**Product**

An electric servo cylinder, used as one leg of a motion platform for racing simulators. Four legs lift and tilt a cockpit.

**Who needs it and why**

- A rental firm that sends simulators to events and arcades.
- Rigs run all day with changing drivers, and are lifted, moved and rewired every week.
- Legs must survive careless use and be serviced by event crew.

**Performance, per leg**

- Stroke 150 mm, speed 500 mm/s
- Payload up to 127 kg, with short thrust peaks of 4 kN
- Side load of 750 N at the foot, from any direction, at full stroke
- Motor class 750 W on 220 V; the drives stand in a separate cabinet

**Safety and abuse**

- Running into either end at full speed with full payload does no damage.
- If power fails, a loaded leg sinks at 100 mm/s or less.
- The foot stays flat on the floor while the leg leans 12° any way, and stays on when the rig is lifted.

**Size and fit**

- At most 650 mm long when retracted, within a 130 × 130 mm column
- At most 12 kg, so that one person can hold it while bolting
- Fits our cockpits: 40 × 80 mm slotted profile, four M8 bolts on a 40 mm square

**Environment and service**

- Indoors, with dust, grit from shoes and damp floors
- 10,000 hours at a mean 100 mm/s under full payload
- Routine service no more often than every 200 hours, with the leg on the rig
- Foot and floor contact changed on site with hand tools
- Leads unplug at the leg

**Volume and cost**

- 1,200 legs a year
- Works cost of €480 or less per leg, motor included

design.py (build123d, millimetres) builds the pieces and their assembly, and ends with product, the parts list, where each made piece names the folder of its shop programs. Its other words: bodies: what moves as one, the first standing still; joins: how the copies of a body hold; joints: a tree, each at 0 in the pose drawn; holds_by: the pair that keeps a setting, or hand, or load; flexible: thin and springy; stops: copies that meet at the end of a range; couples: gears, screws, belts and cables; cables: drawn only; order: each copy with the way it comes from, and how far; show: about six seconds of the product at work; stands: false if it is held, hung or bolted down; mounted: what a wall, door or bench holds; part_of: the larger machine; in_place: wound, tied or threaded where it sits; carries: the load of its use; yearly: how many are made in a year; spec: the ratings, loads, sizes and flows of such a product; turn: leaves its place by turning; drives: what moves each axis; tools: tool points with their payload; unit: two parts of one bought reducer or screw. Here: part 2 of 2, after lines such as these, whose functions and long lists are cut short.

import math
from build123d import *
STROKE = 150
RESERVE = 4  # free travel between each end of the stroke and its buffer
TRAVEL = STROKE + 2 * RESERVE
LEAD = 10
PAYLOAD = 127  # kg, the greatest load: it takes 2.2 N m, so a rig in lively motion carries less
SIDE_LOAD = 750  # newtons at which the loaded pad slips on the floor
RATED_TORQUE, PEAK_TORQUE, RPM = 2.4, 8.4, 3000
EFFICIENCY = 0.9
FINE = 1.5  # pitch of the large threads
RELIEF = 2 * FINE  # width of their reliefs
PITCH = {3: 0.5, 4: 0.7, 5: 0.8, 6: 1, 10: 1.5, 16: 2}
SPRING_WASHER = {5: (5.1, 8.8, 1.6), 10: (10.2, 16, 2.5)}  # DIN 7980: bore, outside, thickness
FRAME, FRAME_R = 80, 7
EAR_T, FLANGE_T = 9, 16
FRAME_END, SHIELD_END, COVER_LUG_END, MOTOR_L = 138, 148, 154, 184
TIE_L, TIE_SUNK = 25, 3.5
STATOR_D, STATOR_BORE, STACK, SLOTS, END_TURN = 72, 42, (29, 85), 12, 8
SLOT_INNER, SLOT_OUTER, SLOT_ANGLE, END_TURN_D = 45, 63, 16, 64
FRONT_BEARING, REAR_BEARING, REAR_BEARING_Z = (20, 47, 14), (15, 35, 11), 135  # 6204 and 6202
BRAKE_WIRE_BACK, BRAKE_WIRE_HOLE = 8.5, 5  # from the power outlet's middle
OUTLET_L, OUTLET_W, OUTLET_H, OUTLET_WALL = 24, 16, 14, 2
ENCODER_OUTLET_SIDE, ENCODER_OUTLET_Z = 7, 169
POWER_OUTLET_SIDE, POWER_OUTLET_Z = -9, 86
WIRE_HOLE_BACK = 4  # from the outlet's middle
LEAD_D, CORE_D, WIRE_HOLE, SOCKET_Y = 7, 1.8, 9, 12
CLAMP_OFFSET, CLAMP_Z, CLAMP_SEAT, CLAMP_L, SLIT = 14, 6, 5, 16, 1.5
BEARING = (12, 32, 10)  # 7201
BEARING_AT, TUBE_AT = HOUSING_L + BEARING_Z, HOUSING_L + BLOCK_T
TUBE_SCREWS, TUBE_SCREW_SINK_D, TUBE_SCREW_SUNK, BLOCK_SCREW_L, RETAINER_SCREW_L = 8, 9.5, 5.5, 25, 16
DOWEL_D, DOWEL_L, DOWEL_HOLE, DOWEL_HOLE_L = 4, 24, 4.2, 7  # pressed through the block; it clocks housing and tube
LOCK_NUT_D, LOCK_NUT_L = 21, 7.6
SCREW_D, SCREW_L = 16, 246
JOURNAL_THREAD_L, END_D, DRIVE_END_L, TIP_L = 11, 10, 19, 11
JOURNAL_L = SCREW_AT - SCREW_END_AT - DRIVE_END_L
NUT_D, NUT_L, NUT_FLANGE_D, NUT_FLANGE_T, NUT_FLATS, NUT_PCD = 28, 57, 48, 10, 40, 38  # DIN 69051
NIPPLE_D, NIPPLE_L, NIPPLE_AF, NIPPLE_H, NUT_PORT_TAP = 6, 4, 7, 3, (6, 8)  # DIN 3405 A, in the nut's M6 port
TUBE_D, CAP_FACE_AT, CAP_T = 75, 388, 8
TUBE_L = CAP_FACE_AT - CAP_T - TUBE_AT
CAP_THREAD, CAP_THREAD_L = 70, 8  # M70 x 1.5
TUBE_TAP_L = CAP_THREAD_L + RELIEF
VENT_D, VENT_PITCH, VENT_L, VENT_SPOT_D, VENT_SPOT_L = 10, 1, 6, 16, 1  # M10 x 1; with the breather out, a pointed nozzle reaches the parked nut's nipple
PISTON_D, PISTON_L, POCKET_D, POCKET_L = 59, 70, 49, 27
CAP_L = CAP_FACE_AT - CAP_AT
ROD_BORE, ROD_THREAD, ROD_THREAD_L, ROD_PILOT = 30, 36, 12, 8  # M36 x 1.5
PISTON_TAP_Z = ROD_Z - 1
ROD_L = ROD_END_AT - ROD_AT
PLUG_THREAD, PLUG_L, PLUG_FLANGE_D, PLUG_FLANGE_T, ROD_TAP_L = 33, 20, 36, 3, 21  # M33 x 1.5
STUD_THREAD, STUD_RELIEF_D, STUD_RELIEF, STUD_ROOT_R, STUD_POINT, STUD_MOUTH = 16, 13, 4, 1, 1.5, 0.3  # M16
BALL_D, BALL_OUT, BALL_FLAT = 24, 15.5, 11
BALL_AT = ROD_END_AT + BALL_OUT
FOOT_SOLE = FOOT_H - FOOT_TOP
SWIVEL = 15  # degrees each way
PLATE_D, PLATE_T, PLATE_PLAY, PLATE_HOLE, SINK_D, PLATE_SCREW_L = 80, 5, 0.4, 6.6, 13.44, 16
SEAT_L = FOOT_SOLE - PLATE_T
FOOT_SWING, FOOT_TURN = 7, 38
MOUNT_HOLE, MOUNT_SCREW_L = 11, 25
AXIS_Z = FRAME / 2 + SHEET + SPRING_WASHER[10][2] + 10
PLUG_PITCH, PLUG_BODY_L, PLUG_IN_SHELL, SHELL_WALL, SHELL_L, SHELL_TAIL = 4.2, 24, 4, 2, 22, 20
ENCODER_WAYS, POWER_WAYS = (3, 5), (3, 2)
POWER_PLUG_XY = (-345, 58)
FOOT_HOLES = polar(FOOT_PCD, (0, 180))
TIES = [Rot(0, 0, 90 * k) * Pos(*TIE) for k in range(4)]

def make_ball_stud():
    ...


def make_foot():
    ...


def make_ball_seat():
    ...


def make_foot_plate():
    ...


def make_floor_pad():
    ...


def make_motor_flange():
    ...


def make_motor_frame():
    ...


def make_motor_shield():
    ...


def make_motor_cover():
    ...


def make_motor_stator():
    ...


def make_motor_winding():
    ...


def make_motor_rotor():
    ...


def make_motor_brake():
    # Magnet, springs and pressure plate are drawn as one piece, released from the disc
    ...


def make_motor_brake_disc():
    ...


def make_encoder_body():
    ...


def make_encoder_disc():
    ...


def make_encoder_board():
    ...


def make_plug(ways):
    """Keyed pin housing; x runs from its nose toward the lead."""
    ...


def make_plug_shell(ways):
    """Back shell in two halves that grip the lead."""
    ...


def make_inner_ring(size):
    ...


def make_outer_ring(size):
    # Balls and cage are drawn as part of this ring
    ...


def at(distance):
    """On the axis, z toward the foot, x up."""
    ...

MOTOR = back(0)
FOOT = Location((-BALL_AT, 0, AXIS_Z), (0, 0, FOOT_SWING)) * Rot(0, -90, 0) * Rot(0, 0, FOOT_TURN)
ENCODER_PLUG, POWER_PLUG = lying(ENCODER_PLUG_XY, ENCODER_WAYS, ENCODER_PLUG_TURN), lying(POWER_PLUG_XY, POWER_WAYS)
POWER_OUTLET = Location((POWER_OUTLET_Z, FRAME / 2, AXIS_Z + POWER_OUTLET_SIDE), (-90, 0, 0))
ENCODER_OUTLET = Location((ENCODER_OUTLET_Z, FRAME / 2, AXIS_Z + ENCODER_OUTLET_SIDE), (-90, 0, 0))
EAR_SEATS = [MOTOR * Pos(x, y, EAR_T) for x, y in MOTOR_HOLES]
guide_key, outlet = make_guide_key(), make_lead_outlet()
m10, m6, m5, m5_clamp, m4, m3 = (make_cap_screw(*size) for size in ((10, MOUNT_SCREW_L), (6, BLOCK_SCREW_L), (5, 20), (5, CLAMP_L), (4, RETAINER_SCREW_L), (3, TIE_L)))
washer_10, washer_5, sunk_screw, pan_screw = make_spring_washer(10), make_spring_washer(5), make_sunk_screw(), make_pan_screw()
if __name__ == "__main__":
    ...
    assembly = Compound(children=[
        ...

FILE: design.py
        at(BALL_AT) * make_ball_stud(),  # Ball stud-1
        FOOT * make_foot(),  # Foot-1
        FOOT * make_ball_seat(),  # Ball seat-1
        FOOT * Pos(0, 0, SEAT_L) * make_foot_plate(),  # Foot plate-1
        *[FOOT * Pos(x, y, FOOT_SOLE) * sunk_screw for x, y in FOOT_HOLES],  # Foot screw
        FOOT * Pos(0, 0, FOOT_SOLE) * make_floor_pad(),  # Floor pad-1
        MOTOR * make_motor_flange(),  # Motor flange-1
        MOTOR * make_motor_frame(),  # Motor frame-1
        MOTOR * make_motor_shield(),  # Motor rear shield-1
        MOTOR * make_motor_cover(),  # Motor cover-1
        MOTOR * make_motor_stator(),  # Motor stator-1
        MOTOR * make_motor_winding(),  # Motor winding-1
        MOTOR * make_motor_rotor(),  # Motor rotor-1
        MOTOR * make_motor_brake(),  # Motor brake-1
        MOTOR * make_motor_brake_disc(),  # Motor brake disc-1
        MOTOR * make_outer_ring(FRONT_BEARING),  # Motor front outer ring-1
        MOTOR * make_inner_ring(FRONT_BEARING),  # Motor front inner ring-1
        MOTOR * Pos(0, 0, REAR_BEARING_Z) * make_outer_ring(REAR_BEARING),  # Motor rear outer ring-1
        MOTOR * Pos(0, 0, REAR_BEARING_Z) * make_inner_ring(REAR_BEARING),  # Motor rear inner ring-1
        MOTOR * make_encoder_body(),  # Encoder body-1
        MOTOR * make_encoder_disc(),  # Encoder disc-1
        MOTOR * make_encoder_board(),  # Encoder board-1
        *[MOTOR * tie * Location((0, 0, TIE_SUNK), (180, 0, 0)) * m3 for tie in TIES],  # Motor tie screw
        *[MOTOR * tie * Pos(0, 0, COVER_LUG_END) * pan_screw for tie in TIES],  # Motor cover screw
        *[place * outlet for place in (POWER_OUTLET, ENCODER_OUTLET)],  # Lead outlet
        *[seat * washer_5 for seat in EAR_SEATS],  # Motor washer
        *[seat * Pos(0, 0, SPRING_WASHER[5][2]) * m5 for seat in EAR_SEATS],  # Motor screw
        ENCODER_PLUG * make_plug(ENCODER_WAYS),  # Encoder plug-1
        ENCODER_PLUG * make_plug_shell(ENCODER_WAYS),  # Encoder plug shell-1
        POWER_PLUG * make_plug(POWER_WAYS),  # Power plug-1
        POWER_PLUG * make_plug_shell(POWER_WAYS),  # Power plug shell-1
    ])


def names(piece, count):
    return [f"{piece}-{k + 1}" for k in range(count)]


def thread(male, d, pitch, z0, z1):
    return {"male": male, "d": d, "pitch": pitch, "from": [0, 0, z0], "to": [0, 0, z1]}


def made(folder, material, finish, *threads):
    return {"folder": folder, "material": material, "finish": finish, **({"threads": list(threads)} if threads else {})}


def bought(name, material, finish, grams, *threads):
    return {"bought": name, "material": material, "finish": finish, "grams": grams, **({"threads": list(threads)} if threads else {})}


def put(*copies, way, travel):
    return {"put": list(copies), "from": list(way), "travel": travel}


def point(place, x=0, y=0, z=0):
    return list((place * Pos(x, y, z)).position)


SERVO = "AC servo motor 80 frame, 750 W, 220 V, 2.4 N m, peak 8.4 N m, 3000 rpm, encoder 2500 lines, with 24 V holding brake 2.4 N m"
BALL_SCREW = f"ball screw and nut 16 x 10, backlash 0.02, thread {SCREW_L} long, ends machined, 10.8 kN"
THRUST_BEARING = "angular contact ball bearing 7201-2RS, 12 x 32 x 10, sealed and greased for life, matched back to back with light preload"
ANODISED = "black anodised"
CLAMP_THREAD = {"male": False, "d": 5, "pitch": PITCH[5], "from": [-SLIT / 2, CLAMP_OFFSET, CLAMP_Z], "to": [-CLAMP_OFFSET, CLAMP_OFFSET, CLAMP_Z]}
PORT_THREAD = {"male": False, "d": NIPPLE_D, "pitch": PITCH[NIPPLE_D], "from": [0, NUT_FLATS / 2, -NUT_FLANGE_T / 2], "to": [0, NUT_FLATS / 2 - NUT_PORT_TAP[0], -NUT_FLANGE_T / 2]}
TIE_THREADS = [{"male": False, "d": 3, "pitch": PITCH[3], "from": point(tie, z=FLANGE_T), "to": point(tie, z=FRAME_END)} for tie in TIES]
THRUST = 2 * math.pi * EFFICIENCY / LEAD * 1000  # newtons for each N m
OUT, IN, UP, DOWN, FRONT, REAR = (-1, 0, 0), (1, 0, 0), (0, 0, 1), (0, 0, -1), (0, -1, 0), (0, 1, 0)
SOLE = list(Vector(*point(FOOT, z=1)) - FOOT.position)
ROTOR = ["Motor rotor-1", "Motor brake disc-1", "Motor front inner ring-1", "Motor rear inner ring-1", "Encoder disc-1"]
STATOR = ["Motor flange-1", "Motor frame-1", "Motor rear shield-1", "Motor cover-1", "Motor stator-1", "Motor winding-1", "Motor front outer ring-1", "Motor rear outer ring-1",
          "Motor brake-1", "Encoder body-1", "Encoder board-1", *names("Motor tie screw", 4), *names("Motor cover screw", 4), *names("Lead outlet", 2)]
FOOT_PARTS = ["Foot-1", "Ball seat-1", "Foot plate-1", *names("Foot screw", 2), "Floor pad-1"]
LOCKED = [(names("Retainer screw", 6), "Bearing block-1"), (names("Block screw", 4), "Housing-1"), (names("Tube screw", TUBE_SCREWS) + ["Front cap-1"], "Tube-1"),
          (names("Nut screw", 6) + ["Rod-1"], "Piston-1"), (["Rod plug-1"], "Rod-1"), (["Ball stud-1"], "Rod plug-1"), (names("Foot screw", 2), "Foot-1")]
LEAN = int(math.sqrt(SWIVEL**2 - FOOT_SWING**2))
TAIL = PLUG_BODY_L - PLUG_IN_SHELL + SHELL_L + SHELL_TAIL
INTO_PLUG = list(Vector(*point(ENCODER_PLUG, -1)) - ENCODER_PLUG.position)
LEAD_Y = FRAME / 2 + OUTLET_H / 2

product = {
    "name": "Servo electric cylinder for a motion simulator",
    "yearly": 1200,
    "pieces": {
        "Bracket": made("bracket", "structural steel S500MC", "black paint"),
        "Housing": made("housing", "aluminium 6061-T6", ANODISED),
        "Bearing block": made("bearing_block", "aluminium 6061-T6", ANODISED),
        "Tube": made("tube", "aluminium 6063-T6", ANODISED, thread(False, CAP_THREAD, FINE, TUBE_L - TUBE_TAP_L, TUBE_L)),
        "Front cap": made("front_cap", "aluminium 6061-T6", ANODISED, thread(True, CAP_THREAD, FINE, CAP_L - CAP_T - RELIEF - CAP_THREAD_L, CAP_L - CAP_T - RELIEF)),
        "Buffer": made("buffer", "TPU", "yellow rubber"),
        "Bearing retainer": made("bearing_retainer", "steel C45", "blackened steel"),
        "Spacer": made("spacer", "steel C45", "bright steel"),
        "Tip guide": made("tip_guide", "acetal (POM)", "white plastic"),
        "Piston": made("piston", "aluminium 6061-T6", "aluminium", thread(False, ROD_THREAD, FINE, PISTON_TAP_Z, PISTON_L - ROD_PILOT)),
        "Guide key": made("guide_key", "acetal (POM)", "white plastic"),
        "Rod": made("rod", "steel C45", "chrome", thread(True, ROD_THREAD, FINE, 0, ROD_THREAD_L), thread(False, PLUG_THREAD, FINE, ROD_L - ROD_TAP_L, ROD_L - PLUG_FLANGE_T)),
        "Rod plug": made("rod_plug", "steel C45", "zinc steel", thread(True, PLUG_THREAD, FINE, 0, PLUG_L - PLUG_FLANGE_T - RELIEF), thread(False, STUD_THREAD, PITCH[16], 0, PLUG_L)),
        "Ball stud": made("ball_stud", "alloy steel 42CrMo4", "blackened steel", thread(True, STUD_THREAD, PITCH[16], -BALL_OUT - PLUG_L, -BALL_OUT - STUD_RELIEF)),
        "Foot": made("foot", "aluminium 6061-T6", ANODISED),
        "Ball seat": made("ball_seat", "phosphor bronze", "bronze"),
        "Foot plate": made("foot_plate", "mild steel S235", "zinc steel"),
        "Floor pad": made("floor_pad", "rubber NBR", "black rubber"),
        "Ball screw": bought(BALL_SCREW, "bearing steel", "bright steel", 405, thread(True, SCREW_D, LEAD, 0, SCREW_L), thread(True, BEARING[0], 1, -JOURNAL_L, JOURNAL_THREAD_L - JOURNAL_L)),
        "Ball nut": bought(BALL_SCREW, "bearing steel", "grey steel", 241, thread(False, SCREW_D, LEAD, -NUT_FLANGE_T, NUT_L - NUT_FLANGE_T), PORT_THREAD),
        "Grease nipple": bought("funnel grease nipple M6, DIN 3405 A, straight", "zinc steel", "zinc steel", 1.5, thread(True, NIPPLE_D, PITCH[NIPPLE_D], -NIPPLE_L, 0)),
        "Thrust bearing outer ring": bought(THRUST_BEARING, "bearing steel", "bright steel", 25),
        "Thrust bearing inner ring": bought(THRUST_BEARING, "bearing steel", "bright steel", 11),
        "Lock nut": bought("self-locking shaft nut GUK M12x1", "steel", "zinc steel", 11, thread(False, BEARING[0], 1, 0, LOCK_NUT_L)),
        "Circlip": bought("shaft circlip DIN 471 10 x 1, groove 9.6 x 1.1", "spring steel", "blackened spring steel", 0.4) | {"flexible": True},
        "Motor hub": bought("clamping hub for jaw coupling 40 x 55, bore 19, 18 deep, with keyway", "aluminium", "aluminium", 56, CLAMP_THREAD),
        "Screw hub": bought("clamping hub for jaw coupling 40 x 55, bore 10, 18 deep, with keyway", "aluminium", "aluminium", 68, CLAMP_THREAD),
        "Spider": bought("backlash-free spider for jaw coupling 40 x 55, 98 Shore A", "polyurethane rubber", "red rubber", 11),
        "Shaft key": bought("parallel key DIN6885 A 6 x 6 x 25, steel C45", "steel C45", "bright steel", 6.7),
        "Screw key": bought("parallel key DIN6885 A 3 x 3 x 16, steel C45", "steel C45", "bright steel", 1.1),
        "Wear band": bought("PTFE guide tape 2.5 x 15, cut for a 60 bore", "PTFE tape", "brown plastic", 14),
        "Bush": bought("wrapped composite bush 40 x 44 x 20", "mild steel strip with sintered bronze and PTFE lining", "bronze", 39),
        "Wiper": bought("rod wiper seal 40 x 48 x 5", "polyurethane rubber", "blue rubber", 3),
        "Breather": bought("sintered bronze breather vent M10x1", "brass", "brass", 7, thread(True, VENT_D, VENT_PITCH, 0, -VENT_L)),
        "Bracket screw": {"bought": f"ISO4762 M10x{MOUNT_SCREW_L}", "finish": "stainless steel"},
        "Bracket washer": bought("spring lock washer M10, DIN 7980, square section, 10.2 x 16 x 2.5", "zinc steel", "zinc steel", 2),
        "Motor screw": {"bought": "ISO4762 M5x20", "finish": "blackened steel"},
        "Motor washer": bought("spring lock washer M5, DIN 7980, square section, 5.1 x 8.8 x 1.6", "spring steel", "blackened steel", 0.4),
        "Nut screw": {"bought": "ISO4762 M5x20", "finish": "blackened steel"},
        "Clamp screw": {"bought": f"ISO4762 M5x{CLAMP_L}", "finish": "blackened steel"},
        "Retainer screw": {"bought": f"ISO4762 M4x{RETAINER_SCREW_L}", "finish": "blackened steel"},
        "Tube screw": {"bought": "ISO4762 M5x20", "finish": "blackened steel"},
        "Block screw": {"bought": f"ISO4762 M6x{BLOCK_SCREW_L}", "finish": "blackened steel"},
        "Dowel": {"bought": f"ISO2338 {DOWEL_D}x{DOWEL_L}", "finish": "bright steel"},
        "Foot screw": {"bought": f"ISO10642 M6x{PLATE_SCREW_L}", "finish": "blackened steel"},
        "Motor flange": bought(SERVO, "aluminium", "aluminium", 195),
        "Motor frame": bought(SERVO, "aluminium", "black paint", 475, *TIE_THREADS),
        "Motor rear shield": bought(SERVO, "aluminium", "black paint", 110),
        "Motor cover": bought(SERVO, "aluminium", "black paint", 150),
        "Motor stator": bought(SERVO, "electrical steel", "grey steel", 760),
        "Motor winding": bought(SERVO, "copper", "copper", 340),
        "Motor rotor": bought(SERVO, "steel", "bright steel", 840),
        "Motor brake": bought(SERVO, "steel", "grey steel", 470),
        "Motor brake disc": bought(SERVO, "steel", "bright steel", 90),
        "Motor front outer ring": bought(SERVO, "bearing steel", "bright steel", 72),
        "Motor front inner ring": bought(SERVO, "bearing steel", "bright steel", 34),
        "Motor rear outer ring": bought(SERVO, "bearing steel", "bright steel", 30),
        "Motor rear inner ring": bought(SERVO, "bearing steel", "bright steel", 15),
        "Encoder body": bought(SERVO, "PBT-GF30", "black plastic", 15),
        "Encoder disc": bought(SERVO, "glass", "aluminium", 7),
        "Encoder board": bought(SERVO, "FR4", "green plastic", 8),
        "Motor tie screw": bought(SERVO, "steel", "blackened steel", 1.7, thread(True, 3, PITCH[3], 0, -TIE_L)),
        "Motor cover screw": bought(SERVO, "steel", "zinc steel", 1.7, thread(True, 3, PITCH[3], 0, -TIE_L)),
        "Lead outlet": bought(SERVO, "PA6-GF30", "black plastic", 5),
        "Encoder plug": bought("keyed encoder plug, 15 pins, with back shell", "PA6", "#e4dfd6 plastic", 9),
        "Encoder plug shell": bought("keyed encoder plug, 15 pins, with back shell", "PA6", "#34343f plastic", 9),
        "Power plug": bought("keyed motor plug, 6 pins, 9 A 600 V, with back shell", "PA6", "#e4dfd6 plastic", 4),
        "Power plug shell": bought("keyed motor plug, 6 pins, 9 A 600 V, with back shell", "PA6", "#34343f plastic", 5),
    },
    "bodies": {
        "frame": [],
        # The tip guide is free to turn on the screw, and the spider winds up a little under torque
        "screw": ["Ball screw-1", *names("Thrust bearing inner ring", 2), *names("Spacer", 2), "Lock nut-1", "Tip guide-1", "Circlip-1",
                  "Screw hub-1", "Spider-1", "Motor hub-1", *names("Clamp screw", 2), "Shaft key-1", "Screw key-1", *ROTOR],
        "rod": ["Ball nut-1", "Grease nipple-1", *names("Nut screw", 6), "Piston-1", "Wear band-1", *names("Guide key", 2), "Rod-1", "Rod plug-1", "Ball stud-1"],
        "foot": FOOT_PARTS,
    },
    "joins": [
        ["Bush-1", "Front cap-1", "press"],
        ["Dowel-1", "Bearing block-1", "press"],
        *[[key, "Piston-1", "press"] for key in names("Guide key", 2)],
        ["Buffer-1", "Bearing block-1", "press"],
        ["Buffer-2", "Front cap-1", "press"],
        ["Floor pad-1", "Foot-1", "glue"],  # self-adhesive: peeled off when worn, and to reach the foot screws
        ["Floor pad-1", "Foot plate-1", "glue"],
        ["Motor hub-1", "Motor rotor-1", "clamp"],
        ["Screw hub-1", "Ball screw-1", "clamp"],
        ["Spider-1", "Screw hub-1", "press"],
        *[[male, female, "glue"] for males, female in LOCKED for male in males],  # threadlocker: strong on rod and plug, which stay when the foot is changed; medium on the others
    ],
    "joints": [
        # From buffer to buffer; the drive works between RESERVE and RESERVE + STROKE
        {"name": "stroke", "type": "slide", "on": "frame", "moves": "rod", "at": [-CAP_FACE_AT, 0, AXIS_Z], "axis": OUT, "range": [0, TRAVEL]},
        {"name": "screw", "type": "hinge", "on": "frame", "moves": "screw", "at": [-BEARING_AT - BEARING[2], 0, AXIS_Z], "axis": OUT},
        # The foot tilts 15 degrees every way from the rod's axis, until the stud's neck meets the socket's mouth; tilt and lean are two cuts through that cone
        {"name": "swivel", "type": "ball", "on": "rod", "moves": "foot", "at": [-BALL_AT, 0, AXIS_Z], "axis": OUT, "holds_by": "load",
         "range": {"tilt": [FOOT_SWING - SWIVEL, FOOT_SWING + SWIVEL], "lean": [-LEAN, LEAN], "turn": [-180, 180]}},
    ],
    "stops": [
        {"joint": "stroke", "at": 0, "between": ["Piston-1", "Buffer-1"]},
        {"joint": "stroke", "at": TRAVEL, "between": ["Piston-1", "Buffer-2"]},
    ],
    "couples": [{"follows": "screw", "drive": "stroke", "ratio": -360 / LEAD, "between": ["Ball screw-1", "Ball nut-1"], "unit": True}],
    "drives": [{"joint": "stroke", "by": ["Motor stator-1", "Motor rotor-1"], "rated": round(RATED_TORQUE * THRUST), "peak": round(PEAK_TORQUE * THRUST), "speed": RPM / 60 * LEAD, "brake": True}],
    "tools": [{"on": "Ball stud-1", "at": [-BALL_AT, 0, AXIS_Z], "payload_kg": PAYLOAD}],
    # Supply: the servo drive, its mains breaker, contactor, braking resistor and stop button stand in a cabinet of their own on 220 V 50 Hz; the stop button opens the contactor, and the drive trips on overload.
    # Motor rail: 3 x 220 V from the drive, 3 A rated and 10.5 A peak, by the power plug and its 6 x 0.75 mm2 lead to the winding; earth ends on the motor's frame.
    # Brake rail: 24 V 0.5 A from the cabinet, switched by the drive, by the other two pins and cores of the same plug and lead; without it the springs close the brake.
    # Encoder rail: 5 V 0.2 A from the drive, by the encoder plug and its screened lead to the encoder board; A, B, Z, U, V and W return as pairs to the drive's encoder input.
    # There is no limit switch or fan: the drive creeps onto the rear buffer to home by torque and to park, and in work keeps its travel limits RESERVE short of both buffers.
    # The drive must have a dynamic brake: on a stop, a trip or loss of mains its normally closed relay shorts the winding to slow the leg, and the holding brake closes. The leg is parked before a plug is pulled; if someone forgets, the brake holds it.
    # The drive's torque limit is set by the measured friction, to bring 4 kN to the foot.
    "cables": [
        {"d": LEAD_D, "finish": "black rubber", "through": [
            ["frame", point(POWER_OUTLET, -OUTLET_L / 3, 0, OUTLET_H / 2), OUT], ["frame", point(POWER_OUTLET, -OUTLET_L, 0, OUTLET_H / 2), OUT],
            ["frame", [-70, POWER_PLUG_XY[1], LEAD_D / 2], OUT], ["frame", [-220, POWER_PLUG_XY[1], LEAD_D / 2], OUT],
            ["frame", point(POWER_PLUG, TAIL), OUT], ["frame", point(POWER_PLUG, PLUG_BODY_L), OUT]]},
        {"d": LEAD_D, "finish": "black rubber", "through": [
            ["frame", point(ENCODER_OUTLET, -OUTLET_L / 3, 0, OUTLET_H / 2), OUT],
            ["frame", [60, LEAD_Y, AXIS_Z + ENCODER_OUTLET_SIDE], OUT], ["frame", [-110, 72, LEAD_D / 2], OUT], ["frame", [-220, 72, LEAD_D / 2], OUT],
            ["frame", point(ENCODER_PLUG, TAIL), INTO_PLUG], ["frame", point(ENCODER_PLUG, PLUG_BODY_L), INTO_PLUG]]},
        *[{"d": CORE_D, "finish": colour, "through": [
            ["frame", point(POWER_OUTLET, -OUTLET_L / 3, side, OUTLET_H / 2 + 1), IN], ["frame", point(POWER_OUTLET, WIRE_HOLE_BACK, side, 0), FRONT],
            ["frame", [POWER_OUTLET_Z + WIRE_HOLE_BACK, math.sqrt(END_TURN_D**2 / 4 - (POWER_OUTLET_SIDE - side) ** 2), AXIS_Z + POWER_OUTLET_SIDE - side], FRONT]]}
          for side, colour in ((-2, "red plastic"), (0, "white plastic"), (2, "blue plastic"))],
        *[{"d": CORE_D, "finish": "black plastic", "through": [  # to the brake
            ["frame", point(POWER_OUTLET, -OUTLET_L / 3, side, OUTLET_H / 2 + 3), IN], ["frame", point(POWER_OUTLET, BRAKE_WIRE_BACK, side, 0), FRONT],
            ["frame", [POWER_OUTLET_Z + BRAKE_WIRE_BACK, math.sqrt(STATOR_D**2 / 4 - (POWER_OUTLET_SIDE - side) ** 2), AXIS_Z + POWER_OUTLET_SIDE - side], FRONT]]}
          for side in (-1.2, 1.2)],
        {"d": CORE_D, "finish": "green plastic", "through": [
            ["frame", point(POWER_OUTLET, -OUTLET_L / 3, 0, OUTLET_H / 2 - 1), IN], ["frame", point(POWER_OUTLET, -2, 0, 0), FRONT]]},
        {"d": 2 * CORE_D, "finish": "grey plastic", "through": [
            ["frame", point(ENCODER_OUTLET, -OUTLET_L / 3, 0, OUTLET_H / 2), IN], ["frame", point(ENCODER_OUTLET, WIRE_HOLE_BACK, 0, -5), FRONT],
            ["frame", [ENCODER_OUTLET_Z + WIRE_HOLE_BACK, SOCKET_Y + 3, AXIS_Z + ENCODER_OUTLET_SIDE], FRONT]]},
    ],
    # Nut, tube bore, grooves, rod bore and ball socket are greased as they go in; the nut again every 250 hours, through the breather's hole.
    # Torques in N m: retainer screws 1.5, lock nut 8, nut and tube screws 5.5, block screws 10, cap 60, rod 80, plug 50, stud 40.
    # The hook spanner in the rod's hole turns the rod into the piston, which is held by its empty key pockets, and holds it against plug and stud, so the keys bear none of this.
    # Cap, rod, plug and stud are screwed home, so where their spanner holes stand round the axis differs from leg to leg
    "order": [
        {"put": ["Bearing block-1"]},
        put("Dowel-1", way=IN, travel=25),
        put("Thrust bearing outer ring-1", "Thrust bearing inner ring-1", way=IN, travel=35),
        put("Thrust bearing outer ring-2", "Thrust bearing inner ring-2", way=IN, travel=25),
        put("Bearing retainer-1", way=IN, travel=15),
        put(*names("Retainer screw", 6), way=IN, travel=25),
        put("Buffer-1", way=OUT, travel=20),
        {"group": "ram", "steps": [
            {"put": ["Ball screw-1", "Ball nut-1"]},
            put("Grease nipple-1", way=REAR, travel=10),
            put("Piston-1", way=OUT, travel=260),
            put(*names("Nut screw", 6), way=IN, travel=100),
            put("Spacer-1", way=IN, travel=65),
        ]},
        put("@ram", way=OUT, travel=70),
        put("Spacer-2", way=IN, travel=40),
        put("Lock nut-1", way=IN, travel=35),
        put("Tip guide-1", way=OUT, travel=20),
        put("Circlip-1", way=OUT, travel=10),
        {"group": "rod", "steps": [{"put": ["Rod-1"]}, put("Rod plug-1", way=OUT, travel=30)]},
        put("@rod", way=OUT, travel=215),
        {"put": ["Wear band-1"], "in_place": "wound"},
        put("Guide key-1", way=UP, travel=15),
        put("Guide key-2", way=DOWN, travel=15),
        put("Tube-1", way=OUT, travel=330),
        put(*names("Tube screw", TUBE_SCREWS), way=IN, travel=55),
        put("Screw key-1", way=FRONT, travel=45),
        put("Screw hub-1", way=IN, travel=25),
        put("Clamp screw-2", way=DOWN, travel=45),
        put("Spider-1", way=IN, travel=20),
        put("Housing-1", way=IN, travel=50),
        put(*names("Block screw", 4), way=OUT, travel=35),
        {"group": "cap", "steps": [
            {"put": ["Front cap-1"]},
            put("Bush-1", way=IN, travel=40),
            put("Wiper-1", way=OUT, travel=15),  # folded into its groove
            put("Buffer-2", way=IN, travel=10),
        ]},
        put("@cap", way=OUT, travel=65),
        {"group": "motor", "steps": [
            {"put": STATOR + ROTOR},
            put("Shaft key-1", way=FRONT, travel=15),
            put("Motor hub-1", way=OUT, travel=30),
            put("Clamp screw-1", way=UP, travel=40),
        ]},
        put("@motor", way=IN, travel=60),
        put(*names("Motor washer", 4), way=IN, travel=185),
        put(*names("Motor screw", 4), way=IN, travel=205),
        {"group": "foot", "steps": [
            {"put": ["Foot-1"]},
            put("Ball stud-1", way=SOLE, travel=65) | {"turn": {"at": [-BALL_AT, 0, AXIS_Z], "axis": UP, "angle": FOOT_SWING}},
            put("Ball seat-1", way=SOLE, travel=25),
            put("Foot plate-1", way=SOLE, travel=15),
            put(*names("Foot screw", 2), way=SOLE, travel=25),
            put("Floor pad-1", way=SOLE, travel=10),
        ]},
        put("@foot", way=OUT, travel=30),
        put("Breather-1", way=REAR, travel=15),
        put("Bracket-1", way=FRONT, travel=110),
        put(*names("Bracket washer", 8)[:4], way=UP, travel=10),
        put(*names("Bracket screw", 8)[:4], way=UP, travel=35),
        put(*names("Bracket washer", 8)[4:], way=DOWN, travel=10),
        put(*names("Bracket screw", 8)[4:], way=DOWN, travel=35),
        put("Power plug-1", "Power plug shell-1", way=REAR, travel=30),
        put("Encoder plug-1", "Encoder plug shell-1", way=REAR, travel=30),
    ],
    "show": [
        {"move": {"stroke": RESERVE + STROKE}, "seconds": 1.5},
        {"move": {"stroke": TRAVEL / 2}, "seconds": 0.7},
        {"move": {"stroke": TRAVEL / 2 + 30, "swivel.tilt": 8}, "seconds": 0.5},
        {"move": {"stroke": TRAVEL / 2 - 30, "swivel.tilt": -8}, "seconds": 0.7},
        {"move": {"stroke": TRAVEL / 2 + 45, "swivel.tilt": 0, "swivel.lean": 8}, "seconds": 0.7},
        {"move": {"stroke": TRAVEL / 2, "swivel.lean": 0}, "seconds": 0.6},
        {"move": {"stroke": 0}, "seconds": 1.3},
    ],
    "stands": False,
    # The cockpit's four M8 hexagon bolts bear on 24 mm washers (ISO 7093), which carry the load out to the folds; a ring spanner reaches them from the bracket's tip with the cylinder in place
    "mounted": ["Bracket-1"],
    "part_of": "motion simulator",
    "carries": [{"on": ["Floor pad-1"], "newtons": round(PAYLOAD * 9.81), "way": IN}],
    "spec": {
        "grams": 11200,
        "volts": 220,
        "watts": 750,
        "loads": [{"on": "Floor pad-1", "newtons": round(PEAK_TORQUE * THRUST), "way": IN}, {"on": "Ball stud-1", "newtons": SIDE_LOAD, "way": FRONT}],
    },
}
